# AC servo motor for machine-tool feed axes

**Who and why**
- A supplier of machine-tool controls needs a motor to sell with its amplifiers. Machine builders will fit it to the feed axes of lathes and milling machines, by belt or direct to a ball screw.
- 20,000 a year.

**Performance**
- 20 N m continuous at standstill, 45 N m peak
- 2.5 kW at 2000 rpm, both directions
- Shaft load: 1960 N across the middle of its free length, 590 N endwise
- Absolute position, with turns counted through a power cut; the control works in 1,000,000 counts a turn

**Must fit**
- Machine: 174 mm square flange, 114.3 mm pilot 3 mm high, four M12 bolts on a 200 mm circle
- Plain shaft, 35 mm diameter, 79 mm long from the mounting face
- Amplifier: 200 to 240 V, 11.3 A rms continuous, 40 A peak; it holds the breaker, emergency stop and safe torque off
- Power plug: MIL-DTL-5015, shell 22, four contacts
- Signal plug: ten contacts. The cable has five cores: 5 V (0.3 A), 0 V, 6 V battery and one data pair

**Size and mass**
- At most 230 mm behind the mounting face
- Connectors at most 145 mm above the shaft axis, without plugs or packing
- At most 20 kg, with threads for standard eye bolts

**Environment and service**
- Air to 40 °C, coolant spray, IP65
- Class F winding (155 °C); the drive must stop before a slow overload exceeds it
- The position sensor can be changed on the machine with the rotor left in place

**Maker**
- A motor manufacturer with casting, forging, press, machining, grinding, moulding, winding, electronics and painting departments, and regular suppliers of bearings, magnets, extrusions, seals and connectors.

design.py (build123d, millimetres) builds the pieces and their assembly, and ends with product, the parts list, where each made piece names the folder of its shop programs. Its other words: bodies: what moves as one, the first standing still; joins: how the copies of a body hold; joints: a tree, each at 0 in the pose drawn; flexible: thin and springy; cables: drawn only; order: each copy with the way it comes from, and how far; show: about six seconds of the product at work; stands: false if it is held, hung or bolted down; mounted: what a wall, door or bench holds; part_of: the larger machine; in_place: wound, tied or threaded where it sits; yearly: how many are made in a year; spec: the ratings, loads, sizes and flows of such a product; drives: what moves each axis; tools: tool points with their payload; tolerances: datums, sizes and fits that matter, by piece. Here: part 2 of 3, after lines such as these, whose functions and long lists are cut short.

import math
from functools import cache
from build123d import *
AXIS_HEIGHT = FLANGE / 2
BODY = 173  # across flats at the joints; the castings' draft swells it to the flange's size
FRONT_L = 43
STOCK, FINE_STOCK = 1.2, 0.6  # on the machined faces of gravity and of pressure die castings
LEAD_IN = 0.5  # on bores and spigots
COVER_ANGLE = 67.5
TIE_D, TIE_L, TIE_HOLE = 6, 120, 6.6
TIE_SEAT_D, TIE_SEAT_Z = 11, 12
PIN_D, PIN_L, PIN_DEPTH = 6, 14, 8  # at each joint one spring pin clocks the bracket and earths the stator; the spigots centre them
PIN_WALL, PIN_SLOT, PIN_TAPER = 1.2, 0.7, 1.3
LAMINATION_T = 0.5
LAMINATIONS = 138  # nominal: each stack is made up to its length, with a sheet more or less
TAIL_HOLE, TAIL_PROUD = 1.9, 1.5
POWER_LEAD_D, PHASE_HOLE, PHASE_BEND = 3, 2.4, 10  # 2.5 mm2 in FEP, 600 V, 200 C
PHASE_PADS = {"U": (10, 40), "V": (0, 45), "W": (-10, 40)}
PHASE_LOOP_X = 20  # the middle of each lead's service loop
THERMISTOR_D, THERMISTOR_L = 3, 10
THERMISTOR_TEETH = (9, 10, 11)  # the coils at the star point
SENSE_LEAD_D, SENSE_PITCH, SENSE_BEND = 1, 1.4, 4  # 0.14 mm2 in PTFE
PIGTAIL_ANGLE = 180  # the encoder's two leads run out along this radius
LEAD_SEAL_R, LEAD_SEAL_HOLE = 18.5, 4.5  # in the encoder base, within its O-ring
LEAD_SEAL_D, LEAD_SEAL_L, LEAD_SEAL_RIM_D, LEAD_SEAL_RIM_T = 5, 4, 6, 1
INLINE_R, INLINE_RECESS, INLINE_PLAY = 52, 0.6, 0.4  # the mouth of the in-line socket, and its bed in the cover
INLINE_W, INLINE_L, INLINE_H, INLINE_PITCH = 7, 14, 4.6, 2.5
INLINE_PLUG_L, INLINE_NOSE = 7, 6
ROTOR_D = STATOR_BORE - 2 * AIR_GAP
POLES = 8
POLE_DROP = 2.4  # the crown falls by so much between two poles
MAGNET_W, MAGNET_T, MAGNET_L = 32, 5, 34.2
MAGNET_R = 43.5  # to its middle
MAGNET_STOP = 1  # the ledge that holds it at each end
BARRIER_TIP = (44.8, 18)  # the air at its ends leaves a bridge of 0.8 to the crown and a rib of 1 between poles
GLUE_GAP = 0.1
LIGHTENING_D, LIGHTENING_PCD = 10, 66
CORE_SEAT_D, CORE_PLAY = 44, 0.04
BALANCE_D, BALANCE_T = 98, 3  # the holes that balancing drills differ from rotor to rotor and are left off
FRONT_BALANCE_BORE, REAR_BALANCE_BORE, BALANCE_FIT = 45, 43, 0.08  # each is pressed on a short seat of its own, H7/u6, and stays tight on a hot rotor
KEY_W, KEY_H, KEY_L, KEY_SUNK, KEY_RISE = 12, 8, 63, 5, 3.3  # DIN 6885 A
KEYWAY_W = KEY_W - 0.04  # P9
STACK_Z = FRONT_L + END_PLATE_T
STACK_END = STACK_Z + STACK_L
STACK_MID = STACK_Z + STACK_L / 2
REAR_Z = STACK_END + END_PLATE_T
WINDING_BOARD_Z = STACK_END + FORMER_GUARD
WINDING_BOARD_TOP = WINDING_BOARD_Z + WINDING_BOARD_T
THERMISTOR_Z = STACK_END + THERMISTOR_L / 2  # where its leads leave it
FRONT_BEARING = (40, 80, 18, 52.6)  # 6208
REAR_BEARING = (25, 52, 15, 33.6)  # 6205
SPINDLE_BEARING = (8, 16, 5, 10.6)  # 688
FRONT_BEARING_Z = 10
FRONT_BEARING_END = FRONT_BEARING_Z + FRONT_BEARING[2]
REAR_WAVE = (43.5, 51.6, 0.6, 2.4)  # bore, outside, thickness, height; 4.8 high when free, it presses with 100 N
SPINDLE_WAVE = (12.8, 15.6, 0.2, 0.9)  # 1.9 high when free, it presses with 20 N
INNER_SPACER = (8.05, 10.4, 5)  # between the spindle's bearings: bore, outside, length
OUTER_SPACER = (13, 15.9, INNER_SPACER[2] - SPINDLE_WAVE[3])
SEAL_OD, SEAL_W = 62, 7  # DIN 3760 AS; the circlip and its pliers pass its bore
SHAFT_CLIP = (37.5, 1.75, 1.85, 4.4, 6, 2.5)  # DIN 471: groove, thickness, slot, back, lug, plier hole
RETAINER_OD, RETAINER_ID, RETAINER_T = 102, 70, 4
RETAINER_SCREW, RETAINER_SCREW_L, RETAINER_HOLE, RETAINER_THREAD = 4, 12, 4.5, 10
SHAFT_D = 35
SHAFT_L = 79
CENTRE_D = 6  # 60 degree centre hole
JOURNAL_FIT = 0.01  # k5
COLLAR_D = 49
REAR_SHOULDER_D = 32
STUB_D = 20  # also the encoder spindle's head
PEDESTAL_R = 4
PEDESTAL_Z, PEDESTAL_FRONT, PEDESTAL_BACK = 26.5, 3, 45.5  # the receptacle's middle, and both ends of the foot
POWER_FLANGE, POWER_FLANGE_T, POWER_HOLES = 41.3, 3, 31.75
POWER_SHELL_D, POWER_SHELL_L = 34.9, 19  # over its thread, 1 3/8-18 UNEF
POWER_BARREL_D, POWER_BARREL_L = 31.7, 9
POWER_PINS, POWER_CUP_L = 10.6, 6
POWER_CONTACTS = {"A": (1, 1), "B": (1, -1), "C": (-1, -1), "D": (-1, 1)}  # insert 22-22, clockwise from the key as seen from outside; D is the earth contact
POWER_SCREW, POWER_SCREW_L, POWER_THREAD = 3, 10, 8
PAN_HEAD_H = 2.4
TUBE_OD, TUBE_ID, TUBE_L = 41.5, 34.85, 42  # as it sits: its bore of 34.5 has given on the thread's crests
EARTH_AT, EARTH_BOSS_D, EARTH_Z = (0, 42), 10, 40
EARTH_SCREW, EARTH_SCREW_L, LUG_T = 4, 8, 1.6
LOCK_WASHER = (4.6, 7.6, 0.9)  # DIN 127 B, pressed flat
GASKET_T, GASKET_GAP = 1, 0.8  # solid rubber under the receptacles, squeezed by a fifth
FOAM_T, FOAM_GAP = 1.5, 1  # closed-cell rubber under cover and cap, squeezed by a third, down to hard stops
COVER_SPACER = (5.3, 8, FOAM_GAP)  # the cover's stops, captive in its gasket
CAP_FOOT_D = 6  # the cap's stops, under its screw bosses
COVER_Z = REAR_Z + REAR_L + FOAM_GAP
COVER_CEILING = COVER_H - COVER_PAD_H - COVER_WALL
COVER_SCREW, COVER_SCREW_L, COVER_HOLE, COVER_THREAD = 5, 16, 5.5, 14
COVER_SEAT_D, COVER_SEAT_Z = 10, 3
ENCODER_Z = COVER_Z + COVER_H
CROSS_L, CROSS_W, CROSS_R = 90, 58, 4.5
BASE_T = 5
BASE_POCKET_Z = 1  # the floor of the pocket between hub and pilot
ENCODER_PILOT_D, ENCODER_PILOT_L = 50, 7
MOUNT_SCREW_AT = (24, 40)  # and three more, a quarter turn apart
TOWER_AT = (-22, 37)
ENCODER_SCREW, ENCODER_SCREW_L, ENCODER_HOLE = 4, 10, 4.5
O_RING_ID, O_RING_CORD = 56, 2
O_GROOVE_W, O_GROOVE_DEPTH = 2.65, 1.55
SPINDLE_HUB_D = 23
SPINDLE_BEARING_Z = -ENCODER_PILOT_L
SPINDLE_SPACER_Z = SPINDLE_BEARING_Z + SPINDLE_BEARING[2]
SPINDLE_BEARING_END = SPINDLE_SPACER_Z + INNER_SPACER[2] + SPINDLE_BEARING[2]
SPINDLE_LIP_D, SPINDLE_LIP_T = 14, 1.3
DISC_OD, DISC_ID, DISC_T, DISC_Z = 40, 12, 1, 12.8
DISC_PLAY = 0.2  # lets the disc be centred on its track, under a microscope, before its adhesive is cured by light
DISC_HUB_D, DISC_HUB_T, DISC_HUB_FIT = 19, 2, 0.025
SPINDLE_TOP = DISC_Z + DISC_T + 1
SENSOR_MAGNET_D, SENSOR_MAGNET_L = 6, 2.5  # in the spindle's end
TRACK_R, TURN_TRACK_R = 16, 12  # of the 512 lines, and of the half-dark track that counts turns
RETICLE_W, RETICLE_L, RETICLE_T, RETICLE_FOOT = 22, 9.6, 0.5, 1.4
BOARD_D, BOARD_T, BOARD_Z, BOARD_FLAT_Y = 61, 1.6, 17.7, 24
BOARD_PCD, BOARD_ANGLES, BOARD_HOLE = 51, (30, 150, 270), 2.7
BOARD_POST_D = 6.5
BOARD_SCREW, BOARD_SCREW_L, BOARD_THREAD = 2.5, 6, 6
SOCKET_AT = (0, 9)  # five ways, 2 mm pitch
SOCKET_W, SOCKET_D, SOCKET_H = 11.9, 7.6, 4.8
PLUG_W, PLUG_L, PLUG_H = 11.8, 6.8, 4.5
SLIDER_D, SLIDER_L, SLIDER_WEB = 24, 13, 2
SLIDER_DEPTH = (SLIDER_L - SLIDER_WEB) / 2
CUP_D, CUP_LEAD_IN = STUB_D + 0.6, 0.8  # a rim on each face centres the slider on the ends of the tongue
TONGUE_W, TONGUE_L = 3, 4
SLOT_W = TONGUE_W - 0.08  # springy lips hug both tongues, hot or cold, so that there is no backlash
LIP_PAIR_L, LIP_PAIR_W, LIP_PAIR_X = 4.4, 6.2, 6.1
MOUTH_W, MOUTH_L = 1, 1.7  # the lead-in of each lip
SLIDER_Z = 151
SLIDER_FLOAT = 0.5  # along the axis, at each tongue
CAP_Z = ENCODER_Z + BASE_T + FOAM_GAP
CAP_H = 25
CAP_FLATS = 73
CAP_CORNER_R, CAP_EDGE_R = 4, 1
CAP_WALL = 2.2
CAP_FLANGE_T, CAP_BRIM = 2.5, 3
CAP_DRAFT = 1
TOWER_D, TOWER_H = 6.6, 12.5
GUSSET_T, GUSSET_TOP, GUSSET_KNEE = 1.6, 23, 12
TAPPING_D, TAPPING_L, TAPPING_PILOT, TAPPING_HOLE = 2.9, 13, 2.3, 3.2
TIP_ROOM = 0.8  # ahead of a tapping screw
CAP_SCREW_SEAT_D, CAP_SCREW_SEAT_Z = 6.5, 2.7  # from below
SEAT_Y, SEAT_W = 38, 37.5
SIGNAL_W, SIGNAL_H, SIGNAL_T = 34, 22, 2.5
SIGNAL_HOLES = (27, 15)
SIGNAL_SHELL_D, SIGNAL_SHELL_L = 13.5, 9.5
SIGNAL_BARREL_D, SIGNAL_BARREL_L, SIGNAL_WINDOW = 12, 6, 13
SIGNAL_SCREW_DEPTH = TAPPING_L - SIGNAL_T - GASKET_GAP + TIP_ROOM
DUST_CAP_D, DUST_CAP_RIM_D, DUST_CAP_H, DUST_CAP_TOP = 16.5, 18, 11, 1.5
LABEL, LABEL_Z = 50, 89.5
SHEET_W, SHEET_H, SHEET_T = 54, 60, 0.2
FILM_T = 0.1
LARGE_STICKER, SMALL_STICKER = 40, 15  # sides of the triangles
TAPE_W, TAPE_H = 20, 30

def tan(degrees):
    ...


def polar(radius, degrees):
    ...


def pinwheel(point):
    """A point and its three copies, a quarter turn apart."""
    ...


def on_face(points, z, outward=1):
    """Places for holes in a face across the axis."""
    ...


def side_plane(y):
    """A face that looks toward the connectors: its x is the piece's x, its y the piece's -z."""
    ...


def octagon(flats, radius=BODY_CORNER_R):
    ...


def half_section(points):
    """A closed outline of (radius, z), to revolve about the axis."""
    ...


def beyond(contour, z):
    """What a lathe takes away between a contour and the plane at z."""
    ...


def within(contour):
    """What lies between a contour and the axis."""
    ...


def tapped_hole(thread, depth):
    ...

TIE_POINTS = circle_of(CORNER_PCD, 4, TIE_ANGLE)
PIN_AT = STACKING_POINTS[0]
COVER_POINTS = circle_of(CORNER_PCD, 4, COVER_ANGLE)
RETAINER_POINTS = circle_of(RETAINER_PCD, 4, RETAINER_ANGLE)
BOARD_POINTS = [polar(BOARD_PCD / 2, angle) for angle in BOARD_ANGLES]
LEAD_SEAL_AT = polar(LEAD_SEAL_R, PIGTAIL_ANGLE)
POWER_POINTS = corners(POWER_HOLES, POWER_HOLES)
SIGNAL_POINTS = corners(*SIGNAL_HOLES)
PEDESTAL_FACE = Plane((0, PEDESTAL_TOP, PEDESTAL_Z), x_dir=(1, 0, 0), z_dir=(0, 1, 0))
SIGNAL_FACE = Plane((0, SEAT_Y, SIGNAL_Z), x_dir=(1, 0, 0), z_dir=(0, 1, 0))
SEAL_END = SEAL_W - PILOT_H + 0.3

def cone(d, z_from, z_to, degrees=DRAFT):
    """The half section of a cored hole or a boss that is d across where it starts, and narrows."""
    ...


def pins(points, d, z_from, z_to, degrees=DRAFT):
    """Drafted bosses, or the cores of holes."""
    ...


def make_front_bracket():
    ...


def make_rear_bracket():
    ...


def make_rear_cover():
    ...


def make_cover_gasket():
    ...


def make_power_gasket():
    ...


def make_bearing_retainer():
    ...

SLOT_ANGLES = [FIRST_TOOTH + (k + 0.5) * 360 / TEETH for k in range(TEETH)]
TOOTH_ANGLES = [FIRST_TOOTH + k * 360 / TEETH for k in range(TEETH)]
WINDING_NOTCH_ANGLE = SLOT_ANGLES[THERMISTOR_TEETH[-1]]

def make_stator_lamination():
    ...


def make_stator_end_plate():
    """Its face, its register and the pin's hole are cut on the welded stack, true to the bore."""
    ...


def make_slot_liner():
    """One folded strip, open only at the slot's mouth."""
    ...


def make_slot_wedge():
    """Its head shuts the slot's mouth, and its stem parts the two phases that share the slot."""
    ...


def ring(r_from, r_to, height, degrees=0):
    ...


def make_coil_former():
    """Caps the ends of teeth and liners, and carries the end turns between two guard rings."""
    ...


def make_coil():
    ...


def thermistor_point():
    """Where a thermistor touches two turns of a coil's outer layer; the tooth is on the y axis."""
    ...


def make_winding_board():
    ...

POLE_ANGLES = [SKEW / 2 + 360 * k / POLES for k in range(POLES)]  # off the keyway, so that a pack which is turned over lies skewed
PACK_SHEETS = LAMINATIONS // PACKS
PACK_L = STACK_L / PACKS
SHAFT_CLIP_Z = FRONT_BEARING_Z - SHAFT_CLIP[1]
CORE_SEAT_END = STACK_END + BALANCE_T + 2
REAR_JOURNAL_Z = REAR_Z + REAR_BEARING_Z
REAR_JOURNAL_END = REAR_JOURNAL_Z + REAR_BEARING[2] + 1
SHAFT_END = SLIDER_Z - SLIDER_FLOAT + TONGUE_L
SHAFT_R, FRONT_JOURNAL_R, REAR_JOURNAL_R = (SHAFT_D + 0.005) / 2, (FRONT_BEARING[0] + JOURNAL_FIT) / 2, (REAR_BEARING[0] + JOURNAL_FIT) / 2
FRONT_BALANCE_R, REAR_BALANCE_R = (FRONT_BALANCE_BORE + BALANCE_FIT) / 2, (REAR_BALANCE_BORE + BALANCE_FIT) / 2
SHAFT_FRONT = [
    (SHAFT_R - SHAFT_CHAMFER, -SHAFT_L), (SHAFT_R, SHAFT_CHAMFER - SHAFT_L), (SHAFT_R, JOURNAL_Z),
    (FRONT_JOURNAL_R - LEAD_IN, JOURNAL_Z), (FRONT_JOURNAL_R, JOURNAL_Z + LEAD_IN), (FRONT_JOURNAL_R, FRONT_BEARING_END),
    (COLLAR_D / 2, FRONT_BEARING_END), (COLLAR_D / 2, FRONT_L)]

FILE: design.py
SHAFT_REAR = [
    (STUB_D / 2 - LEAD_IN, SHAFT_END), (STUB_D / 2, SHAFT_END - LEAD_IN), (STUB_D / 2, REAR_JOURNAL_END),
    (REAR_JOURNAL_R - LEAD_IN, REAR_JOURNAL_END), (REAR_JOURNAL_R, REAR_JOURNAL_END - LEAD_IN), (REAR_JOURNAL_R, REAR_JOURNAL_Z),
    (REAR_SHOULDER_D / 2, REAR_JOURNAL_Z), (REAR_SHOULDER_D / 2, CORE_SEAT_END),
    (REAR_BALANCE_R - LEAD_IN, CORE_SEAT_END), (REAR_BALANCE_R, CORE_SEAT_END - 2 * LEAD_IN), (REAR_BALANCE_R, STACK_END - LEAD_IN),
    (CORE_SEAT_D / 2, STACK_END - 3 * LEAD_IN), (CORE_SEAT_D / 2, STACK_Z), (FRONT_BALANCE_R, STACK_Z - LEAD_IN), (FRONT_BALANCE_R, FRONT_L), (COLLAR_D / 2, FRONT_L)]
KEY_FLOOR = CORE_SEAT_D / 2 - KEY_SUNK


def tongue_flats(z, way, turn=0):
    """What is milled off the end of a shaft, at z, to leave a tongue with lead-ins for the Oldham slider."""
    flank, root = TONGUE_W / 2, z - way * TONGUE_L
    with BuildPart() as flats:
        with BuildSketch(Plane.YZ.rotated((0, 0, turn))):
            with BuildLine():
                Polyline((flank - LEAD_IN, z), (flank, z - way * LEAD_IN), (flank, root), (STUB_D, root), (STUB_D, z), close=True)
            make_face()
            mirror(about=Plane.YZ)
        extrude(amount=STUB_D, both=True)
    return flats.part


def make_shaft():
    with BuildPart() as shaft:
        revolve(within(SHAFT_FRONT + SHAFT_REAR[-2::-1]))
        groove, _, slot, *_ = SHAFT_CLIP
        revolve(Pos(0, 0, FRONT_BEARING_Z - slot) * ring(groove / 2, COLLAR_D / 2, slot), mode=Mode.SUBTRACT)
        with BuildSketch(Plane((0, KEY_FLOOR, STACK_MID), x_dir=(0, 0, 1), z_dir=(0, 1, 0))):
            SlotOverall(KEY_L, KEYWAY_W)
        extrude(amount=KEY_H, mode=Mode.SUBTRACT)
        add(tongue_flats(SHAFT_END, 1), mode=Mode.SUBTRACT)
        revolve(half_section([(0, -SHAFT_L), (CENTRE_D / 2, -SHAFT_L), (0, CENTRE_D / 2 / tan(30) - SHAFT_L)]), mode=Mode.SUBTRACT)
    return shaft.part


def magnet_pocket():
    """On the x axis, with a flux barrier at each end."""
    inner, outer, end = MAGNET_R - MAGNET_T / 2 - GLUE_GAP, MAGNET_R + MAGNET_T / 2 + GLUE_GAP, MAGNET_W / 2 + GLUE_GAP
    half = [(inner, end), (inner + MAGNET_STOP, end), BARRIER_TIP, (outer, end)]
    with BuildSketch() as pocket:
        Polygon(*[(x, -y) for x, y in half], *half[::-1], align=None)
        fillet(pocket.vertices(), 0.3)
    return pocket.sketch


def make_rotor_lamination():
    """Eight crowned poles over buried magnets; the holes lower the inertia."""
    with BuildPart() as lamination:
        with BuildSketch():
            with BuildLine():
                for angle in POLE_ANGLES:
                    ends = [polar(ROTOR_D / 2 - POLE_DROP, angle + side * 180 / POLES) for side in (-1, 1)]
                    ThreePointArc(ends[0], polar(ROTOR_D / 2, angle), ends[1])
            make_face()
            Circle((CORE_SEAT_D + CORE_PLAY) / 2, mode=Mode.SUBTRACT)
            with Locations((0, CORE_SEAT_D / 2)):
                RectangleRounded(KEY_W + CORE_PLAY, 2 * KEY_RISE, 0.4, mode=Mode.SUBTRACT)
            with PolarLocations(0, POLES, POLE_ANGLES[0]):
                add(magnet_pocket(), mode=Mode.SUBTRACT)
            with PolarLocations(LIGHTENING_PCD / 2, POLES, POLE_ANGLES[0]):
                Circle(LIGHTENING_D / 2, mode=Mode.SUBTRACT)
        extrude(amount=LAMINATION_T)
    return lamination.part


def balance_plate(bore):
    with BuildPart() as plate:
        with BuildSketch():
            Circle(BALANCE_D / 2)
        extrude(amount=BALANCE_T)
        with Locations((0, 0, BALANCE_T)):
            CounterSinkHole(bore / 2, bore / 2 + LEAD_IN, counter_sink_angle=90)
    return plate.part


def make_front_balance_plate():
    return balance_plate(FRONT_BALANCE_BORE)


def make_rear_balance_plate():
    return balance_plate(REAR_BALANCE_BORE)


# ---------------------------------------------------------------- Encoder

SPINDLE_R = (SPINDLE_BEARING[0] + JOURNAL_FIT / 2) / 2
SPINDLE_SEAT_R = SPINDLE_BEARING[1] / 2 + 0.01
SPINDLE_TIP = SLIDER_Z + SLIDER_L + SLIDER_FLOAT - TONGUE_L - ENCODER_Z
SPINDLE_HEAD_END = SPINDLE_BEARING_Z - 0.5
SHOULDER_R = INNER_SPACER[1] / 2  # bears on an inner ring only
SPINDLE_CONTOUR = [
    (SPINDLE_R - 0.3, SPINDLE_TOP), (SPINDLE_R, SPINDLE_TOP - 0.3), (SPINDLE_R, SPINDLE_BEARING_Z), (SHOULDER_R, SPINDLE_BEARING_Z),
    (SHOULDER_R, SPINDLE_HEAD_END), (STUB_D / 2, SPINDLE_HEAD_END), (STUB_D / 2, SPINDLE_TIP + LEAD_IN), (STUB_D / 2 - LEAD_IN, SPINDLE_TIP)]
DISC_SEAT_R, DISC_HUB_R = (DISC_ID - DISC_PLAY) / 2, SPINDLE_R - DISC_HUB_FIT / 2
DISC_HUB_CONTOUR = [
    (DISC_SEAT_R - 0.3, SPINDLE_TOP), (DISC_SEAT_R, SPINDLE_TOP - 0.3), (DISC_SEAT_R, DISC_Z), (DISC_HUB_D / 2, DISC_Z),
    (DISC_HUB_D / 2, DISC_Z - DISC_HUB_T), (SHOULDER_R, DISC_Z - DISC_HUB_T), (SHOULDER_R, SPINDLE_BEARING_END)]
BASE_PILOT_R = ENCODER_PILOT_D / 2 - 0.015
BASE_CONTOUR = [(0, -ENCODER_PILOT_L), (BASE_PILOT_R - LEAD_IN, -ENCODER_PILOT_L), (BASE_PILOT_R, LEAD_IN - ENCODER_PILOT_L), (BASE_PILOT_R, 0), (CROSS_L * 0.6, 0)]
SPINDLE_BORE = [(SPINDLE_SEAT_R + 0.3, -ENCODER_PILOT_L), (SPINDLE_SEAT_R, 0.3 - ENCODER_PILOT_L), (SPINDLE_SEAT_R, SPINDLE_BEARING_END), (SPINDLE_LIP_D / 2 - 0.5, SPINDLE_BEARING_END)]
O_GROOVE_R = (O_RING_ID + O_RING_CORD) / 2


@cache
def cross_outline():
    """The flange of the encoder."""
    with BuildSketch() as cross:
        Rectangle(CROSS_L, CROSS_W)
        Rectangle(CROSS_W, CROSS_L)
        fillet(cross.vertices(), CROSS_R)
    return cross.sketch


@cache
def notched_cross():
    """The same, cut back where the heads of the four mounting screws stand."""
    arm = CROSS_W / 2 + MOUNT_SCREW_AT[0] - ENCODER_HOLE
    with BuildSketch() as cross:
        RegularPolygon(CAP_FLATS / 2 + CAP_BRIM, 8, major_radius=False, rotation=22.5)
        with Locations(*[Rot(0, 0, 90 * k) * Pos(-CROSS_W / 2, 0) for k in range(4)]):
            Rectangle(arm, CROSS_L / 2, align=Align.MIN)
        fillet(cross.vertices(), 3)
    return cross.sketch


@cache
def base_casting():
    """As it leaves the die, which parts at the flange's underside."""
    pilot_end, hub_end = -ENCODER_PILOT_L - FINE_STOCK, SPINDLE_BEARING_END + SPINDLE_LIP_T
    with BuildPart() as casting:
        with BuildSketch(Plane.XY.offset(-FINE_STOCK)):
            add(cross_outline())
        extrude(amount=BASE_T + FINE_STOCK, taper=2)
        revolve(cone(ENCODER_PILOT_D + 2 * FINE_STOCK, 0, pilot_end, 2))
        hub, rim = SPINDLE_HUB_D / 2, ENCODER_PILOT_D / 2 - 3
        revolve(half_section([(hub - 0.4, pilot_end), (rim + 0.4, pilot_end), (rim, BASE_POCKET_Z), (hub, BASE_POCKET_Z)]), mode=Mode.SUBTRACT)
        revolve(cone(SPINDLE_HUB_D, BASE_T, hub_end, 3))
        add(pins(BOARD_POINTS, BOARD_POST_D, BASE_T, BOARD_Z + FINE_STOCK))
        revolve(cone(2 * SPINDLE_SEAT_R - FINE_STOCK / 2, pilot_end, SPINDLE_BEARING_END - FINE_STOCK, 1.8), mode=Mode.SUBTRACT)
        revolve(cone(SPINDLE_LIP_D + 0.1, hub_end, BASE_T, 3), mode=Mode.SUBTRACT)
    return casting.part


def make_encoder_base():
    with BuildPart() as base:
        add(base_casting())
        revolve(beyond(BASE_CONTOUR, -10), mode=Mode.SUBTRACT)
        revolve(ring(O_GROOVE_R - O_GROOVE_W / 2, O_GROOVE_R + O_GROOVE_W / 2, O_GROOVE_DEPTH), mode=Mode.SUBTRACT)
        revolve(within(SPINDLE_BORE), mode=Mode.SUBTRACT)
        split(bisect_by=Plane.XY.offset(BOARD_Z), keep=Keep.BOTTOM)
        with Locations(*on_face(BOARD_POINTS, BOARD_Z)):
            tapped_hole(BOARD_SCREW, BOARD_THREAD)
        with Locations(*on_face(pinwheel(MOUNT_SCREW_AT), BASE_T)):
            Hole(ENCODER_HOLE / 2)
        with Locations(*on_face([LEAD_SEAL_AT], BASE_T)):
            Hole(LEAD_SEAL_HOLE / 2)
        with Locations(*on_face(pinwheel(TOWER_AT), 0, -1)):
            CounterBoreHole(TAPPING_HOLE / 2, CAP_SCREW_SEAT_D / 2, CAP_SCREW_SEAT_Z)
    return base.part


def make_encoder_spindle():
    with BuildPart() as spindle:
        revolve(within(SPINDLE_CONTOUR))
        with Locations((0, 0, SPINDLE_TOP)):
            Hole((SENSOR_MAGNET_D + GLUE_GAP) / 2, SENSOR_MAGNET_L)
        add(tongue_flats(SPINDLE_TIP, -1, 90), mode=Mode.SUBTRACT)
    return spindle.part


def make_disc_hub():
    """Pressed down on the upper inner ring, it clamps both inner rings and their spacer against the spindle's head."""
    with BuildPart() as hub:
        revolve(half_section([*DISC_HUB_CONTOUR, (DISC_HUB_R, SPINDLE_BEARING_END), (DISC_HUB_R, SPINDLE_TOP)]))
    return hub.part


def slider_cup(slot_w):
    """The hollow in one face of the Oldham slider, round two pairs of lips that grip a tongue along x."""
    flank, mouth = slot_w / 2, SLOT_W / 2 + MOUTH_W
    with BuildPart() as lips:
        with BuildSketch(Plane.XY.offset(SLIDER_DEPTH)):
            with GridLocations(2 * LIP_PAIR_X, 0, 2, 1):
                Rectangle(LIP_PAIR_L, LIP_PAIR_W)
        extrude(amount=-SLIDER_DEPTH, taper=1)
        with BuildSketch(Plane.YZ):
            half = [(mouth, 0), (flank, (mouth - flank) * MOUTH_L / MOUTH_W), (flank, SLIDER_DEPTH)]
            Polygon(*half, *[(-y, z) for y, z in half[::-1]], align=None)
        extrude(amount=SLIDER_D / 2, both=True, mode=Mode.SUBTRACT)
    with BuildPart() as cup:
        revolve(within([(CUP_D / 2 + CUP_LEAD_IN, 0), (CUP_D / 2, CUP_LEAD_IN), (CUP_D / 2 - 0.1, SLIDER_DEPTH)]))
        add(lips.part, mode=Mode.SUBTRACT)
    return cup.part


def make_oldham_slider(slot_w=SLOT_W):
    with BuildPart() as slider:
        with BuildSketch(Plane.XY.offset(SLIDER_L / 2)):
            Circle(SLIDER_D / 2)
        extrude(amount=SLIDER_L / 2, taper=1, both=True)
        with Locations(Location(), Plane((0, 0, SLIDER_L), x_dir=(0, 1, 0), z_dir=(0, 0, -1))):
            add(slider_cup(slot_w), mode=Mode.SUBTRACT)
    return slider.part


def make_encoder_board():
    with BuildPart() as board:
        with BuildSketch():
            Circle(BOARD_D / 2)
            with Locations((0, BOARD_FLAT_Y)):
                Rectangle(BOARD_D, BOARD_D, align=(Align.CENTER, Align.MIN), mode=Mode.SUBTRACT)
            with Locations(*BOARD_POINTS):
                Circle(BOARD_HOLE / 2, mode=Mode.SUBTRACT)
        extrude(amount=BOARD_T)
    return board.part


def gusset(start, end, knee):
    """A rib on the x axis that leans on the cap's wall at start, and slopes down to the height knee at end."""
    with BuildPart() as rib:
        with BuildSketch(Plane.XY.offset(CAP_FLANGE_T)):
            with Locations((start - 1, 0)):
                Rectangle(end - start + 1, GUSSET_T, align=(Align.MIN, Align.CENTER))
        extrude(amount=GUSSET_TOP - CAP_FLANGE_T, taper=CAP_DRAFT / 2)
        split(bisect_by=Plane((start, 0, GUSSET_TOP), z_dir=(GUSSET_TOP - knee, 0, end - start)), keep=Keep.BOTTOM)
    return rib.part


def tower():
    """A boss for one of the cap's screws, between two gussets."""
    x, y = TOWER_AT
    wall, offset = CAP_FLATS / 2, TOWER_D / 2 - 0.1
    with BuildPart() as boss:
        with BuildSketch(Plane.XY.offset(CAP_FLANGE_T)):
            with Locations(Pos(x, y) * Rot(0, 0, 135)):
                Circle(TOWER_D / 2)
                Rectangle(TOWER_D, TOWER_D * 0.4, align=(Align.MAX, Align.CENTER))
        extrude(amount=TOWER_H - CAP_FLANGE_T, taper=CAP_DRAFT)
        add(Rot(0, 0, 135) * Pos(0, offset - (x + y) / math.sqrt(2)) * gusset(wall - 0.5, CROSS_L / 2, CAP_FLANGE_T + 3))
        add(Pos(x + offset, 0) * Rot(0, 0, 90) * gusset(wall * math.sqrt(2) + x + offset - 0.5, CROSS_L / 2 - 0.5, GUSSET_KNEE - 2))
    return boss.part


def cap_room():
    ceiling = CAP_H - CAP_WALL
    with BuildPart() as room:
        extrude(octagon(CAP_FLATS - 2 * CAP_WALL, CAP_CORNER_R - CAP_WALL), amount=ceiling, taper=CAP_DRAFT)
        with BuildSketch(Plane.XY.offset(ceiling)):  # two pads take the receptacle's screws
            with Locations(*[(side * SIGNAL_HOLES[0] / 2, SEAT_Y) for side in (-1, 1)]):
                RectangleRounded(TOWER_D, 2 * (SIGNAL_SCREW_DEPTH + 1.5), 1.5)
        extrude(amount=-ceiling, taper=CAP_DRAFT, mode=Mode.SUBTRACT)
    return room.part


def seat_holes():
    """The window and the screw holes of the signal receptacle, and a blind core in each pad, all formed by a slide."""
    with BuildPart() as holes:
        with BuildSketch(SIGNAL_FACE):
            with GridLocations(SIGNAL_HOLES[0], 0, 2, 1):
                SlotOverall(SIGNAL_HOLES[1] - TOWER_D, TAPPING_D, rotation=90)
        extrude(amount=-SIGNAL_SCREW_DEPTH, taper=CAP_DRAFT / 2)
        with Locations(SIGNAL_FACE):
            add(pins([(0, 0)], SIGNAL_WINDOW, 0, -2.5 * CAP_WALL, CAP_DRAFT))
            add(pins(SIGNAL_POINTS, TAPPING_PILOT, 0, -SIGNAL_SCREW_DEPTH, CAP_DRAFT / 2))
    return holes.part


def tower_holes():
    return pins(pinwheel(TOWER_AT), TAPPING_PILOT + 0.1, -FOAM_GAP, ENCODER_Z + CAP_SCREW_SEAT_Z + TAPPING_L + TIP_ROOM - CAP_Z, CAP_DRAFT / 2)


@cache
def cap_outside():
    with BuildPart() as cap:
        extrude(octagon(CAP_FLATS, CAP_CORNER_R), amount=CAP_H, taper=CAP_DRAFT)
        fillet(cap.faces().sort_by(Axis.Z)[-1].edges(), CAP_EDGE_R)
        with BuildSketch():
            with Locations((0, SEAT_Y)):
                Rectangle(SEAT_W, SIGNAL_H)
        extrude(amount=CAP_H, taper=CAP_DRAFT)
        split(bisect_by=SIGNAL_FACE, keep=Keep.BOTTOM)
        extrude(notched_cross(), amount=CAP_FLANGE_T)
        with PolarLocations(0, 4):
            add(tower())
        add(pins(pinwheel(TOWER_AT), CAP_FOOT_D, 0, -FOAM_GAP, 5))
        # Three small ribs at the foot of each free side, and two sunk fields for the labels
        with BuildSketch(Plane.XY.offset(CAP_FLANGE_T)):
            with Locations(*[Rot(0, 0, side) * Pos(CAP_FLATS / 2, k * 10.5) for side in (0, 180, 270) for k in (-1, 0, 1)]):
                Rectangle(5, 2.2)
        extrude(amount=2.5, taper=15)
        with BuildSketch(Plane.XY.offset(CAP_H)):
            with Locations((0, -14)):
                RectangleRounded(54, 14, 4)
            with Locations((0, 7)):
                RectangleRounded(50, 20, 1.5)
        extrude(amount=-0.4, taper=10, mode=Mode.SUBTRACT)
    return cap.part


@cache
def make_encoder_cap():
    with BuildPart() as cap:
        add(cap_outside())
        add(cap_room(), mode=Mode.SUBTRACT)
        add(seat_holes(), mode=Mode.SUBTRACT)
        add(tower_holes(), mode=Mode.SUBTRACT)
    return cap.part


def make_cap_gasket():
    with BuildPart() as gasket:
        with BuildSketch():
            add(notched_cross())
            add(octagon(CAP_FLATS - 2 * CAP_WALL), mode=Mode.SUBTRACT)
            with Locations(*pinwheel(TOWER_AT)):
                Circle(CAP_FOOT_D / 2, mode=Mode.SUBTRACT)
        extrude(amount=FOAM_T)
    return gasket.part


def make_signal_gasket():
    with BuildPart() as gasket:
        with BuildSketch():
            RectangleRounded(SIGNAL_W, SIGNAL_H, 1)
            Circle(SIGNAL_WINDOW / 2, mode=Mode.SUBTRACT)
            with Locations(*[(x * 1.1, y) for x, y in SIGNAL_POINTS]):
                SlotOverall(2 * TAPPING_HOLE + 0.2, TAPPING_HOLE, mode=Mode.SUBTRACT)
        extrude(amount=GASKET_T)
    return gasket.part


def make_dust_cap():
    bore, rim = SIGNAL_SHELL_D / 2 - 0.1, DUST_CAP_H - 2 * DUST_CAP_TOP
    with BuildPart() as cap:
        revolve(half_section([(bore, 0), (DUST_CAP_D / 2, 0), (DUST_CAP_D / 2, rim), (DUST_CAP_RIM_D / 2, rim), (DUST_CAP_RIM_D / 2, DUST_CAP_H),
                              (0, DUST_CAP_H), (0, DUST_CAP_H - DUST_CAP_TOP), (bore, DUST_CAP_H - DUST_CAP_TOP)]))
        fillet(cap.faces().sort_by(Axis.Z)[-1].edges(), 0.8)
    return cap.part


# ---------------------------------------------------------------- Label and packing


def film(width, height, thickness, radius=1):
    with BuildPart() as sheet:
        with BuildSketch():
            RectangleRounded(width, height, radius)
        extrude(amount=thickness)
    return sheet.part


def sticker(side):
    """A peel-off warning triangle, as it comes on its backing sheet."""
    with BuildPart() as triangle:
        with BuildSketch() as outline:
            RegularPolygon(side / math.sqrt(3), 3)
            fillet(outline.vertices(), side / 25)
        extrude(amount=FILM_T)
    return triangle.part


def make_rating_label():
    return film(LABEL, LABEL, SHEET_T)


def make_backing_sheet():
    return film(SHEET_W, SHEET_H, SHEET_T, 0.5)


def make_tape():
    return film(TAPE_W, TAPE_H, FILM_T, 1.5)


def make_large_sticker():
    return sticker(LARGE_STICKER)


def make_small_sticker():
    return sticker(SMALL_STICKER)


def make_protective_tube():
    with BuildPart() as tube:
        revolve(ring(TUBE_ID / 2, TUBE_OD / 2, TUBE_L))
    return tube.part


# ---------------------------------------------------------------- Bought parts


def shank(d, length, point):
    return [(d / 2 - min(point, 0.4 * d), -length), (d / 2, point - length), (d / 2, 0)]


def make_cap_screw(d, length):
    """ISO 4762."""
    head, key = {4: (7, 3), 5: (8.5, 4), 6: (10, 5)}[d]
    with BuildPart() as screw:
        revolve(within([*shank(d, length, 0.1 * d), (head / 2, 0), (head / 2, 0.9 * d), (head / 2 - 0.1 * d, d)]))
        with BuildSketch(Plane.XY.offset(d)):
            RegularPolygon(key / 2, 6, major_radius=False)
        extrude(amount=-0.55 * d, mode=Mode.SUBTRACT)
    return screw.part


def make_pan_screw(d, length):
    """ISO 7045, or ISO 7049 with its point."""
    head, high, point = {2.5: (5, 2.1, 0.3), 2.9: (5.5, 2.4, 2.3), 3: (5.6, 2.4, 0.35), 4: (8, 3.1, 0.5)}[d]
    with BuildPart() as screw:
        revolve(within([*shank(d, length, point), (head / 2, 0), (head / 2, high)]))
        fillet(screw.faces().sort_by(Axis.Z)[-1].edges(), 0.55 * high)
        with BuildSketch(Plane.XY.offset(high)):
            Rectangle(0.5 * head, 0.12 * head)
            Rectangle(0.12 * head, 0.5 * head)
        extrude(amount=-0.55 * high, mode=Mode.SUBTRACT)
    return screw.part


def make_spring_pin():
    """ISO 8752, as it sits in its holes."""
    with BuildPart() as pin:
        Cylinder(PIN_D / 2, PIN_L, align=(Align.CENTER, Align.CENTER, Align.MIN))
        chamfer(pin.edges().filter_by(GeomType.CIRCLE), PIN_TAPER, PIN_WALL / 2)
        Hole(PIN_D / 2 - PIN_WALL)
        Box(PIN_SLOT, PIN_D, PIN_L, align=(Align.CENTER, Align.MAX, Align.MIN), mode=Mode.SUBTRACT)
    return pin.part

def make_washer(sizes):
    bore, outside, thickness = sizes
    with BuildPart() as washer:
        revolve(ring(bore / 2, outside / 2, thickness))
    return washer.part


def make_lock_washer():
    with BuildPart() as washer:
        add(make_washer(LOCK_WASHER))
        with Locations(Pos(LOCK_WASHER[1] / 2, 0, LOCK_WASHER[2] / 2) * Rot(30, 0, 0)):
            Box(EARTH_SCREW, 0.3, EARTH_SCREW, mode=Mode.SUBTRACT)
    return washer.part


def ball_track(bearing):
    """The pitch radius and the size of a bearing's balls."""
    bore, outside, _, _ = bearing
    return (bore + outside) / 4, 0.3 * (outside - bore)


def make_inner_ring(bearing):
    bore, _, width, shoulder = bearing
    pitch, ball = ball_track(bearing)
    with BuildPart() as inner:
        revolve(ring(bore / 2, shoulder / 2, width))
        chamfer(inner.edges().filter_by(GeomType.CIRCLE).group_by(SortBy.RADIUS)[0], width / 18)
        with Locations((0, 0, width / 2)):
            Torus(pitch, ball / 2 + 0.02, mode=Mode.SUBTRACT)
    return inner.part


def make_outer_ring(bearing):
    bore, outside, width, shoulder = bearing
    pitch, ball = ball_track(bearing)
    lip, land, edge, seal = shoulder / 2 + 0.05, (bore + outside - shoulder) / 2, width / 18, width / 8
    with BuildPart() as outer:
        revolve(half_section([(lip, 0.3), (land, 0.3), (land, 0), (outside / 2 - edge, 0), (outside / 2, edge), (outside / 2, width - edge),
                              (outside / 2 - edge, width), (land, width), (land, width - 0.3), (lip, width - 0.3), (lip, width - seal),
                              (land, width - seal), (land, seal), (lip, seal)]))
        with Locations((0, 0, width / 2)):
            Torus(pitch, ball / 2)
    return outer.part


def make_shaft_seal():
    """Its back and dust lip lie at z = 0; its spring side, which faces the oil, is the upper one."""
    r, room, w = SHAFT_D / 2, (SEAL_OD - SHAFT_D) / 2, SEAL_W
    case = [(0.93, 0), (1, 0.1), (1, 0.9), (0.93, 1), (0.76, 1), (0.72, 0.95), (0.72, 0.28)]
    lips = [(0.3, 0.28), (0.25, 0.42), (0.3, 0.56), (0.41, 0.66), (0.36, 0.88), (0.3, 0.95), (0.23, 0.95), (0, 0.72), (0.205, 0.28), (0.21, 0.18), (0, 0.1), (0, 0.04), (0.22, 0)]
    with BuildPart() as seal:
        revolve(half_section([(r + a * room, b * w) for a, b in case] + [(r + a * w, b * w) for a, b in lips]))
    return seal.part


def make_wave_washer(sizes):
    bore, outside, thickness, height = sizes

    def wave(d):
        rise = (height - thickness) / 2
        return Edge.make_spline([(*polar(d / 2, a), rise + polar(rise, 3 * a)[0]) for a in range(0, 360, 10)], periodic=True)

    with BuildPart() as washer:
        extrude(Face.make_surface_from_curves(wave(bore), wave(outside)), amount=thickness, dir=(0, 0, 1))
    return washer.part


def make_circlip():
    groove, thickness, _, back, lug, hole = SHAFT_CLIP
    inner, gap = groove / 2, 2 * hole
    with BuildPart() as circlip:
        with BuildSketch():
            with Locations((0, 0.2 * back)):
                Circle(inner + 0.8 * back)
            Rectangle(gap + 4 * hole, inner + lug, align=(Align.CENTER, Align.MAX))
            Circle(inner + lug, mode=Mode.INTERSECT)
            Circle(inner, mode=Mode.SUBTRACT)
            Rectangle(gap, inner + lug, align=(Align.CENTER, Align.MAX), mode=Mode.SUBTRACT)
            with Locations(*[(x, -math.sqrt((inner + lug - hole) ** 2 - x**2)) for x in (-gap, gap)]):
                Circle(hole / 2, mode=Mode.SUBTRACT)
        extrude(amount=thickness)
    return circlip.part


def make_key():
    with BuildPart() as key:
        with BuildSketch():
            SlotOverall(KEY_L, KEY_W)
        extrude(amount=KEY_H)
        chamfer(key.edges().filter_by(Plane.XY), LEAD_IN)
    return key.part


def make_magnet():
    with BuildPart() as magnet:
        Box(MAGNET_T, MAGNET_W, MAGNET_L)
        chamfer(magnet.edges(), 0.3)
    return magnet.part


def make_o_ring():
    with BuildPart() as o_ring:
        Torus(O_GROOVE_R, O_RING_CORD / 2)
    return o_ring.part


def make_code_disc():
    with BuildPart() as disc:
        revolve(ring(DISC_ID / 2, DISC_OD / 2, DISC_T))
    return disc.part


def make_sensor_magnet():
    with BuildPart() as magnet:
        Cylinder(SENSOR_MAGNET_D / 2, SENSOR_MAGNET_L, align=(Align.CENTER, Align.CENTER, Align.MIN))
        chamfer(magnet.edges().filter_by(GeomType.CIRCLE), 0.15)
    return magnet.part


def make_reticle():
    """It hangs under the board."""
    with BuildPart() as reticle:
        Box(RETICLE_W, RETICLE_L, RETICLE_FOOT + RETICLE_T, align=(Align.CENTER, Align.CENTER, Align.MAX))
        Box(RETICLE_W - 2 * RETICLE_FOOT, RETICLE_L, RETICLE_FOOT, align=(Align.CENTER, Align.CENTER, Align.MAX), mode=Mode.SUBTRACT)
    return reticle.part


def make_earth_lug():
    with BuildPart() as lug:
        with BuildSketch():
            with Locations((2, 0)):
                SlotOverall(12, 8)
            Circle(EARTH_SCREW / 2 + 0.15, mode=Mode.SUBTRACT)
        extrude(amount=LUG_T)
        with Locations((10.5, 0, 2.1)):
            Cylinder(2.1, 7, rotation=(0, 90, 0))
    return lug.part


def make_power_receptacle():
    top, insert = POWER_FLANGE_T + POWER_SHELL_L, POWER_FLANGE_T + 4
    with BuildPart() as receptacle:
        with BuildSketch():
            RectangleRounded(POWER_FLANGE, POWER_FLANGE, PEDESTAL_R)
            with Locations(*POWER_POINTS):
                Circle(POWER_SCREW / 2 + 0.1, mode=Mode.SUBTRACT)
        extrude(amount=POWER_FLANGE_T)
        shell, barrel = POWER_SHELL_D / 2, POWER_BARREL_D / 2
        revolve(within([(barrel - LEAD_IN, -POWER_BARREL_L), (barrel, LEAD_IN - POWER_BARREL_L), (barrel, 0), (shell, 0), (shell, top - 1),
                        (shell - 1, top), (shell - 2.5, top), (shell - 2.5, insert)]))
        with BuildSketch(Plane.XY.offset(insert)):
            with GridLocations(POWER_PINS, POWER_PINS, 2, 2):
                Circle(1.8)
            with Locations((0, shell - 3)):
                Rectangle(2, 3)  # the key
        extrude(amount=POWER_SHELL_L - 6)
        with BuildSketch(Plane.XY.offset(-POWER_BARREL_L)):
            with GridLocations(POWER_PINS, POWER_PINS, 2, 2):
                Circle(2.5)  # solder cups
        extrude(amount=-POWER_CUP_L)
    return receptacle.part


def make_thermistor():
    """A bead in its insulating sleeve; its leads leave at z = 0."""
    with BuildPart() as bead:
        Cylinder(THERMISTOR_D / 2, THERMISTOR_L, align=(Align.CENTER, Align.CENTER, Align.MAX))
        fillet(bead.faces().sort_by(Axis.Z)[0].edges(), THERMISTOR_D / 3)
    return bead.part


def make_lead_seal():
    """Its rim bears at z = 0; squeezed in its hole, it closes on both leads."""
    r, rim = LEAD_SEAL_D / 2, LEAD_SEAL_RIM_D / 2
    with BuildPart() as seal:
        revolve(within([(rim, -LEAD_SEAL_RIM_T), (rim, 0), (r, 0), (r, LEAD_SEAL_L - 2 * LEAD_IN), (r - LEAD_IN, LEAD_SEAL_L)]))
        with GridLocations(0, SENSE_PITCH, 1, 2):
            Hole(SENSE_LEAD_D / 2)
    return seal.part


INLINE_FACE = Plane((0, 0, INLINE_H / 2), x_dir=(1, 0, 0), z_dir=(0, 1, 0))
CATCH_W, CATCH_L, CATCH_H, CATCH_BACK = 2.5, 2, 0.9, 1.5  # the ramp on the socket that the plug's latch drops behind


def inline_nose(play=0):
    """The nose of the thermistors' plug; two cut corners key it."""
    with BuildSketch(INLINE_FACE) as nose:
        Rectangle(INLINE_W - 1.8 + play, INLINE_H - 1.8 + play)
        chamfer(nose.vertices().group_by(Axis.Y)[0], 0.8)
    return nose.sketch


def make_thermistor_socket():
    with BuildPart() as socket:
        with BuildSketch(INLINE_FACE):
            Rectangle(INLINE_W, INLINE_H)
        extrude(amount=-INLINE_L)
        extrude(inline_nose(0.2), amount=-INLINE_NOSE - 0.5, mode=Mode.SUBTRACT)
        with BuildSketch(Plane.YZ):
            back = -CATCH_BACK - CATCH_L
            Polygon((back, INLINE_H), (back + CATCH_L, INLINE_H), (back, INLINE_H + CATCH_H), align=None)
        extrude(amount=CATCH_W / 2, both=True)
    return socket.part


def make_thermistor_plug():
    hook, arm = -CATCH_BACK - CATCH_L - 0.2, INLINE_H + CATCH_H + 0.1
    with BuildPart() as plug:
        with BuildSketch(INLINE_FACE):
            Rectangle(INLINE_W, INLINE_H - 1.8)
        extrude(amount=INLINE_PLUG_L)
        extrude(inline_nose(), amount=-INLINE_NOSE)
        chamfer(plug.faces().sort_by(Axis.Y)[0].edges(), 0.4)
        with BuildSketch(Plane.YZ):  # the latch
            root, end = INLINE_PLUG_L / 2, INLINE_PLUG_L
            Polygon((hook - 2, arm + 0.8), (hook - 2, arm), (hook, arm - 0.7), (hook, arm), (root - 1, arm), (root - 1, INLINE_H / 2), (root, INLINE_H / 2),
                    (root, arm), (end, arm), (end, arm + 0.8), align=None)
        extrude(amount=CATCH_W / 2, both=True)
    return plug.part


def make_signal_receptacle():
    shell, top = SIGNAL_SHELL_D / 2, SIGNAL_T + SIGNAL_SHELL_L
    with BuildPart() as receptacle:
        with BuildSketch():
            RectangleRounded(SIGNAL_W, SIGNAL_H, 2)
            with Locations(*SIGNAL_POINTS):
                Circle(TAPPING_HOLE / 2, mode=Mode.SUBTRACT)
        extrude(amount=SIGNAL_T)
        revolve(within([(SIGNAL_BARREL_D / 2, -SIGNAL_BARREL_L), (SIGNAL_BARREL_D / 2, 0), (shell, 0), (shell, top), (shell - 1, top), (shell - 1, SIGNAL_T + 2)]))
        with BuildSketch(Plane.XY.offset(SIGNAL_T + 2)):
            with Locations(*[(2.2 * (k - (count - 1) / 2), y) for count, y in ((3, -2.2), (4, 0), (3, 2.2)) for k in range(count)]):
                Circle(0.4)
            with Locations((0, shell - 1.2)):
                Rectangle(1.5, 1.5)  # the key
        extrude(amount=SIGNAL_SHELL_L - 4)
    return receptacle.part


def plug_outline(play=0):
    """The plug seen from its wires, with the rib that keys it."""
    with BuildSketch(side_plane(0)) as outline:
        with Locations((0, -SOCKET_H / 2)):
            Rectangle(SOCKET_W - 2 + play, SOCKET_H - 1.6 + play)
        with Locations((0, 0.8 - SOCKET_H)):
            Rectangle(4 + play, 1.6)
    return outline.sketch


def make_board_socket():
    with BuildPart() as socket:
        Box(SOCKET_W, SOCKET_D, SOCKET_H, align=(Align.CENTER, Align.CENTER, Align.MIN))
        extrude(Pos(0, -1) * plug_outline(0.05), amount=SOCKET_D, mode=Mode.SUBTRACT)
    return socket.part


def make_harness_plug():
    with BuildPart() as plug:
        extrude(Pos(0, -1) * plug_outline(), amount=PLUG_L)
        with Locations((0, PLUG_L - 1, SOCKET_H / 2)):
            Box(PLUG_W, 1.2, PLUG_H, align=(Align.CENTER, Align.MAX, Align.CENTER))
    return plug.part


# ---------------------------------------------------------------- Places

MOTOR = Plane((0, 0, AXIS_HEIGHT), x_dir=(0, 1, 0), z_dir=(1, 0, 0)).location
FORWARD = Rot(180, 0, 0)  # turns a piece to face the shaft's end


def at(z, point=(0, 0), turn=0):
    return MOTOR * Pos(*point, z) * Rot(0, 0, turn)


POWER_SEAT = at(REAR_Z) * PEDESTAL_FACE.location
SIGNAL_SEAT = at(CAP_Z) * SIGNAL_FACE.location
BOARD_TOP = ENCODER_Z + BOARD_Z + BOARD_T
THERMISTOR_PLACES = {tooth: at(THERMISTOR_Z, turn=TOOTH_ANGLES[tooth] - 90) * Pos(*thermistor_point()) for tooth in THERMISTOR_TEETH}
LEAD_SEAL_SEAT = at(ENCODER_Z + BASE_POCKET_Z, LEAD_SEAL_AT, PIGTAIL_ANGLE)
INLINE_SEAT = at(COVER_Z + COVER_CEILING + INLINE_RECESS, polar(INLINE_R, PIGTAIL_ANGLE), PIGTAIL_ANGLE + 90) * FORWARD
ROTOR_PACKS = [at(STACK_Z), at(STACK_END, turn=180) * FORWARD]  # the second is turned over about its keyway


def on_slope(z, down, lift, turn=0):
    """On the near upper face of the body: so far from the mounting face, so far down from that face's upper edge."""
    face = Plane(polar(BODY / 2, 135), x_dir=(0, 0, 1), z_dir=(*polar(1, 135), 0))
    return MOTOR * face.location * Pos(z, BODY / 2 * tan(22.5) - down, lift) * Rot(0, 0, turn)


if __name__ == "__main__":
    stator_lamination, rotor_lamination = make_stator_lamination(), make_rotor_lamination()
    end_plate, former, coil, thermistor = make_stator_end_plate(), make_coil_former(), make_coil(), make_thermistor()
    liner, wedge, magnet, pin = make_slot_liner(), make_slot_wedge(), make_magnet(), make_spring_pin()
    tie_bolt, cover_screw = make_cap_screw(TIE_D, TIE_L), make_cap_screw(COVER_SCREW, COVER_SCREW_L)
    retainer_screw, encoder_screw = make_cap_screw(RETAINER_SCREW, RETAINER_SCREW_L), make_cap_screw(ENCODER_SCREW, ENCODER_SCREW_L)
    power_screw, board_screw = make_pan_screw(POWER_SCREW, POWER_SCREW_L), make_pan_screw(BOARD_SCREW, BOARD_SCREW_L)
    tapping_screw, cover_spacer = make_pan_screw(TAPPING_D, TAPPING_L), make_washer(COVER_SPACER)
    spindle_inner, spindle_outer = make_inner_ring(SPINDLE_BEARING), make_outer_ring(SPINDLE_BEARING)
    spindle_bearing_places = [at(ENCODER_Z + z) for z in (SPINDLE_BEARING_Z, SPINDLE_BEARING_END - SPINDLE_BEARING[2])]
    backing, tape, large, small = make_backing_sheet(), make_tape(), make_large_sticker(), make_small_sticker()
    upper_sheet = 2 * SHEET_T + FILM_T
    assembly = Compound(children=[
        at(0) * make_front_bracket(),  # Front bracket-1
        at(REAR_Z) * make_rear_bracket(),  # Rear bracket-1
        at(COVER_Z) * make_rear_cover(),  # Rear cover-1
        at(COVER_Z - (FOAM_GAP + FOAM_T) / 2) * make_cover_gasket(),  # Cover gasket-1
        *[at(COVER_Z - FOAM_GAP, point) * cover_spacer for point in COVER_POINTS],  # Cover spacer
        *[at(COVER_Z + COVER_SEAT_Z, point) * cover_screw for point in COVER_POINTS],  # Cover screw
        *[at(TIE_SEAT_Z, point) * FORWARD * tie_bolt for point in TIE_POINTS],  # Tie bolt
        at(FRONT_L - PIN_DEPTH, PIN_AT) * pin,  # Spring pin-1
        at(REAR_Z + PIN_DEPTH, PIN_AT) * FORWARD * pin,  # Spring pin-2
        at(STACK_Z, turn=2 * COVER_ANGLE) * FORWARD * end_plate,  # Stator end plate-1
        at(STACK_END) * end_plate,  # Stator end plate-2
        *[at(STACK_Z + k * LAMINATION_T) * stator_lamination for k in range(LAMINATIONS)],  # Stator lamination
        *[at(STACK_MID, turn=angle) * liner for angle in SLOT_ANGLES],  # Slot liner
        at(STACK_Z) * FORWARD * former,  # Coil former-1
        at(STACK_END) * former,  # Coil former-2
        *[at(STACK_MID, turn=angle - 90) * coil for angle in TOOTH_ANGLES],  # Coil
        *[at(STACK_MID, turn=angle) * wedge for angle in SLOT_ANGLES],  # Slot wedge
        *[place * thermistor for place in THERMISTOR_PLACES.values()],  # Thermistor
        at(WINDING_BOARD_Z) * make_winding_board(),  # Winding board-1
        at(0) * make_shaft(),  # Shaft-1
        at(0) * Plane((0, KEY_FLOOR, STACK_MID), x_dir=(0, 0, 1), z_dir=(0, 1, 0)).location * make_key(),  # Key-1
        at(STACK_Z) * FORWARD * make_front_balance_plate(),  # Front balance plate-1
        at(STACK_END + BALANCE_T) * FORWARD * make_rear_balance_plate(),  # Rear balance plate-1
        *[pack * Pos(0, 0, k * LAMINATION_T) * rotor_lamination for pack in ROTOR_PACKS for k in range(PACK_SHEETS)],  # Rotor lamination
        *[pack * Rot(0, 0, angle) * Pos(MAGNET_R, 0, PACK_L / 2) * magnet for pack in ROTOR_PACKS for angle in POLE_ANGLES],  # Magnet
        at(FRONT_BEARING_Z) * make_inner_ring(FRONT_BEARING),  # Front bearing inner ring-1
        at(FRONT_BEARING_Z) * make_outer_ring(FRONT_BEARING),  # Front bearing outer ring-1
        at(SHAFT_CLIP_Z) * make_circlip(),  # Shaft circlip-1
        at(FRONT_BEARING_END) * make_bearing_retainer(),  # Bearing retainer-1
        *[at(FRONT_BEARING_END + RETAINER_T, point) * retainer_screw for point in RETAINER_POINTS],  # Retainer screw
        at(SEAL_END) * FORWARD * make_shaft_seal(),  # Shaft seal-1
        at(REAR_JOURNAL_Z) * make_inner_ring(REAR_BEARING),  # Rear bearing inner ring-1
        at(REAR_JOURNAL_Z) * make_outer_ring(REAR_BEARING),  # Rear bearing outer ring-1
        at(REAR_JOURNAL_Z + REAR_BEARING[2]) * make_wave_washer(REAR_WAVE),  # Wave washer-1
        POWER_SEAT * Pos(0, 0, (GASKET_GAP - GASKET_T) / 2) * make_power_gasket(),  # Power gasket-1
        POWER_SEAT * Pos(0, 0, GASKET_GAP) * make_power_receptacle(),  # Power receptacle-1
        *[POWER_SEAT * Pos(*point, GASKET_GAP + POWER_FLANGE_T) * power_screw for point in POWER_POINTS],  # Power screw
        POWER_SEAT * Pos(0, 0, GASKET_GAP + POWER_FLANGE_T + PAN_HEAD_H) * make_protective_tube(),  # Protective tube-1
        at(REAR_Z + EARTH_Z, EARTH_AT, 90) * make_earth_lug(),  # Earth lug-1
        at(REAR_Z + EARTH_Z + LUG_T, EARTH_AT) * make_lock_washer(),  # Lock washer-1
        at(REAR_Z + EARTH_Z + LUG_T + LOCK_WASHER[2], EARTH_AT) * make_pan_screw(EARTH_SCREW, EARTH_SCREW_L),  # Earth screw-1
        at(SLIDER_Z) * make_oldham_slider(),  # Oldham slider-1
        at(ENCODER_Z) * make_encoder_base(),  # Encoder base-1
        at(ENCODER_Z + O_GROOVE_DEPTH / 2) * make_o_ring(),  # Encoder O-ring-1
        *[at(ENCODER_Z + BASE_T, point) * encoder_screw for point in pinwheel(MOUNT_SCREW_AT)],  # Encoder screw
        at(ENCODER_Z) * make_encoder_spindle(),  # Encoder spindle-1
        *[place * spindle_inner for place in spindle_bearing_places],  # Spindle bearing inner ring
        *[place * spindle_outer for place in spindle_bearing_places],  # Spindle bearing outer ring
        at(ENCODER_Z + SPINDLE_SPACER_Z) * make_washer(INNER_SPACER),  # Inner spacer-1
        at(ENCODER_Z + SPINDLE_SPACER_Z) * make_washer(OUTER_SPACER),  # Outer spacer-1
        at(ENCODER_Z + SPINDLE_SPACER_Z + OUTER_SPACER[2]) * make_wave_washer(SPINDLE_WAVE),  # Spindle wave washer-1
        at(ENCODER_Z) * make_disc_hub(),  # Disc hub-1
        at(ENCODER_Z + SPINDLE_TOP - SENSOR_MAGNET_L) * make_sensor_magnet(),  # Sensor magnet-1
        at(ENCODER_Z + DISC_Z) * make_code_disc(),  # Code disc-1
        at(ENCODER_Z + BOARD_Z) * make_encoder_board(),  # Encoder board-1
        at(ENCODER_Z + BOARD_Z, (0, -TRACK_R)) * make_reticle(),  # Reticle-1
        *[at(BOARD_TOP, point) * board_screw for point in BOARD_POINTS],  # Board screw
        at(BOARD_TOP, SOCKET_AT) * make_board_socket(),  # Board socket-1
        at(BOARD_TOP, SOCKET_AT) * make_harness_plug(),  # Harness plug-1
        LEAD_SEAL_SEAT * make_lead_seal(),  # Lead seal-1
        INLINE_SEAT * make_thermistor_socket(),  # Thermistor socket-1
        INLINE_SEAT * make_thermistor_plug(),  # Thermistor plug-1
        at(CAP_Z - (FOAM_GAP + FOAM_T) / 2) * make_cap_gasket(),  # Cap gasket-1
        at(CAP_Z) * make_encoder_cap(),  # Encoder cap-1
        *[at(ENCODER_Z + CAP_SCREW_SEAT_Z, point) * FORWARD * tapping_screw for point in pinwheel(TOWER_AT)],  # Cap screw
        SIGNAL_SEAT * Pos(0, 0, (GASKET_GAP - GASKET_T) / 2) * make_signal_gasket(),  # Signal gasket-1
        SIGNAL_SEAT * Pos(0, 0, GASKET_GAP) * make_signal_receptacle(),  # Signal receptacle-1
        *[SIGNAL_SEAT * Pos(*point, GASKET_GAP + SIGNAL_T) * tapping_screw for point in SIGNAL_POINTS],  # Signal screw
        SIGNAL_SEAT * Pos(0, 0, GASKET_GAP + SIGNAL_T + SIGNAL_SHELL_L + DUST_CAP_TOP - DUST_CAP_H) * make_dust_cap(),  # Dust cap-1
        at(LABEL_Z) * side_plane(BODY / 2).location * make_rating_label(),  # Rating label-1
        on_slope(89.5, 28, 0, 90) * backing,  # Backing sheet-1
        on_slope(118, 26, SHEET_T) * tape,  # Tape-1
        on_slope(91, 31, SHEET_T + FILM_T) * backing,  # Backing sheet-2
        on_slope(76.5, 38, upper_sheet) * large,  # Large sticker-1
        on_slope(102, 24.5, upper_sheet, 180) * large,  # Large sticker-2
        on_slope(79, 10, upper_sheet, 180) * small,  # Small sticker-1
        on_slope(88.5, 10, upper_sheet) * small,  # Small sticker-2
        on_slope(120, 34, upper_sheet + FILM_T) * tape,  # Tape-2
    ])


# ---------------------------------------------------------------- Wiring


def spot(place, point, way=(0, 0, 1)):
    """A point on a cable and its direction there, from a piece's coordinates."""
    here, ahead = (place * Pos(*point)).position, (place * Pos(*point) * Pos(*way)).position
    return ["frame", [round(v, 2) for v in here], [round(v, 3) for v in (ahead - here).normalized()]]


def power_pin(contact):
    i, j = POWER_CONTACTS[contact]
    return spot(POWER_SEAT, (i * POWER_PINS / 2, j * POWER_PINS / 2, GASKET_GAP - POWER_BARREL_L - POWER_CUP_L), (0, 0, -1))


def phase_lead(phase, contact, radius):
    """From a solder cup, round a loop of that radius, into the winding board; the loop lets the receptacle be soldered above the pedestal."""
    (i, j), (x, y) = POWER_CONTACTS[contact], PHASE_PADS[phase]
    board, cup_x, turn_y = at(WINDING_BOARD_TOP), i * POWER_PINS / 2, y + 2 * radius
    rise = WINDING_BOARD_TOP + PHASE_BEND - (REAR_Z + PEDESTAL_Z - j * POWER_PINS / 2)
    slope = rise / (4 * PHASE_BEND)
    return [power_pin(contact),
            spot(board, (cup_x, turn_y + PHASE_BEND, PHASE_BEND - 0.8 * rise), (0, -1, slope)),
            spot(board, (cup_x + i * PHASE_BEND, turn_y, PHASE_BEND - 0.4 * rise), (i, 0, slope)),
            spot(board, (i * PHASE_LOOP_X, turn_y, PHASE_BEND - 0.3 * rise), (i, 0, slope)),
            spot(board, (i * (PHASE_LOOP_X + radius), y + radius, PHASE_BEND), (0, -1, 0)),
            *[spot(board, (i * reach, y, PHASE_BEND), (-i, 0, 0)) for reach in sorted({PHASE_LOOP_X, i * x + PHASE_BEND}, reverse=True)],
            spot(board, (x, y, 0), (0, 0, -1))]


def round_axis(radius, degrees, z):
    """A point where a lead runs round the motor's axis."""
    return spot(at(z, turn=degrees), (radius, 0, 0), (0, 1, 0))


def thermistor_end(tooth, way):
    """The lead that leaves a thermistor (way +1), or the one that comes to it (-1)."""
    return spot(THERMISTOR_PLACES[tooth], (0, -way * SENSE_PITCH / 2, 0), (0, 0, way))


def thermistor_link(tooth):
    """From one thermistor to the next, between the end turns and the former's outer guard."""
    crown = [round_axis(LANE_R, TOOTH_ANGLES[tooth + 1] + side * LANE_SPREAD, LANE_Z - SENSE_PITCH) for side in (-1, 1)]
    return [thermistor_end(tooth, 1), *crown, thermistor_end(tooth + 1, -1)]


def chain_start():
    """From the first thermistor along the guard, over both links, to the winding board's notch."""
    first, *rest = THERMISTOR_TEETH
    lane = [round_axis(LANE_R, TOOTH_ANGLES[tooth] + side * 2 * LANE_SPREAD, LANE_Z) for tooth in rest for side in (-1, 1)]
    return [spot(THERMISTOR_PLACES[first], (0, SENSE_PITCH / 2, 0)), *lane]


def thermistor_lead(start, side):
    """Through the notch and the window, and between the ribs of bracket and cover to the plug, which so reaches the cover before that is seated."""
    shift, radius = side * SENSE_PITCH / 2, RUN_R + side * SENSE_PITCH / 2
    return [*start,
            spot(at(WINDING_BOARD_TOP + TAIL_PROUD, turn=WINDING_NOTCH_ANGLE), (LANE_R - SENSE_PITCH / 2 + shift, 0, 0)),
            spot(at(RUN_Z - 2 * SENSE_BEND, turn=RUN_ANGLES[0]), (radius, 0, 0)),
            *[round_axis(radius, angle, RUN_Z) for angle in RUN_ANGLES[1:]],
            spot(INLINE_SEAT, (side * INLINE_PITCH / 2, INLINE_PLUG_L, INLINE_H / 2), (0, -1, 0))]
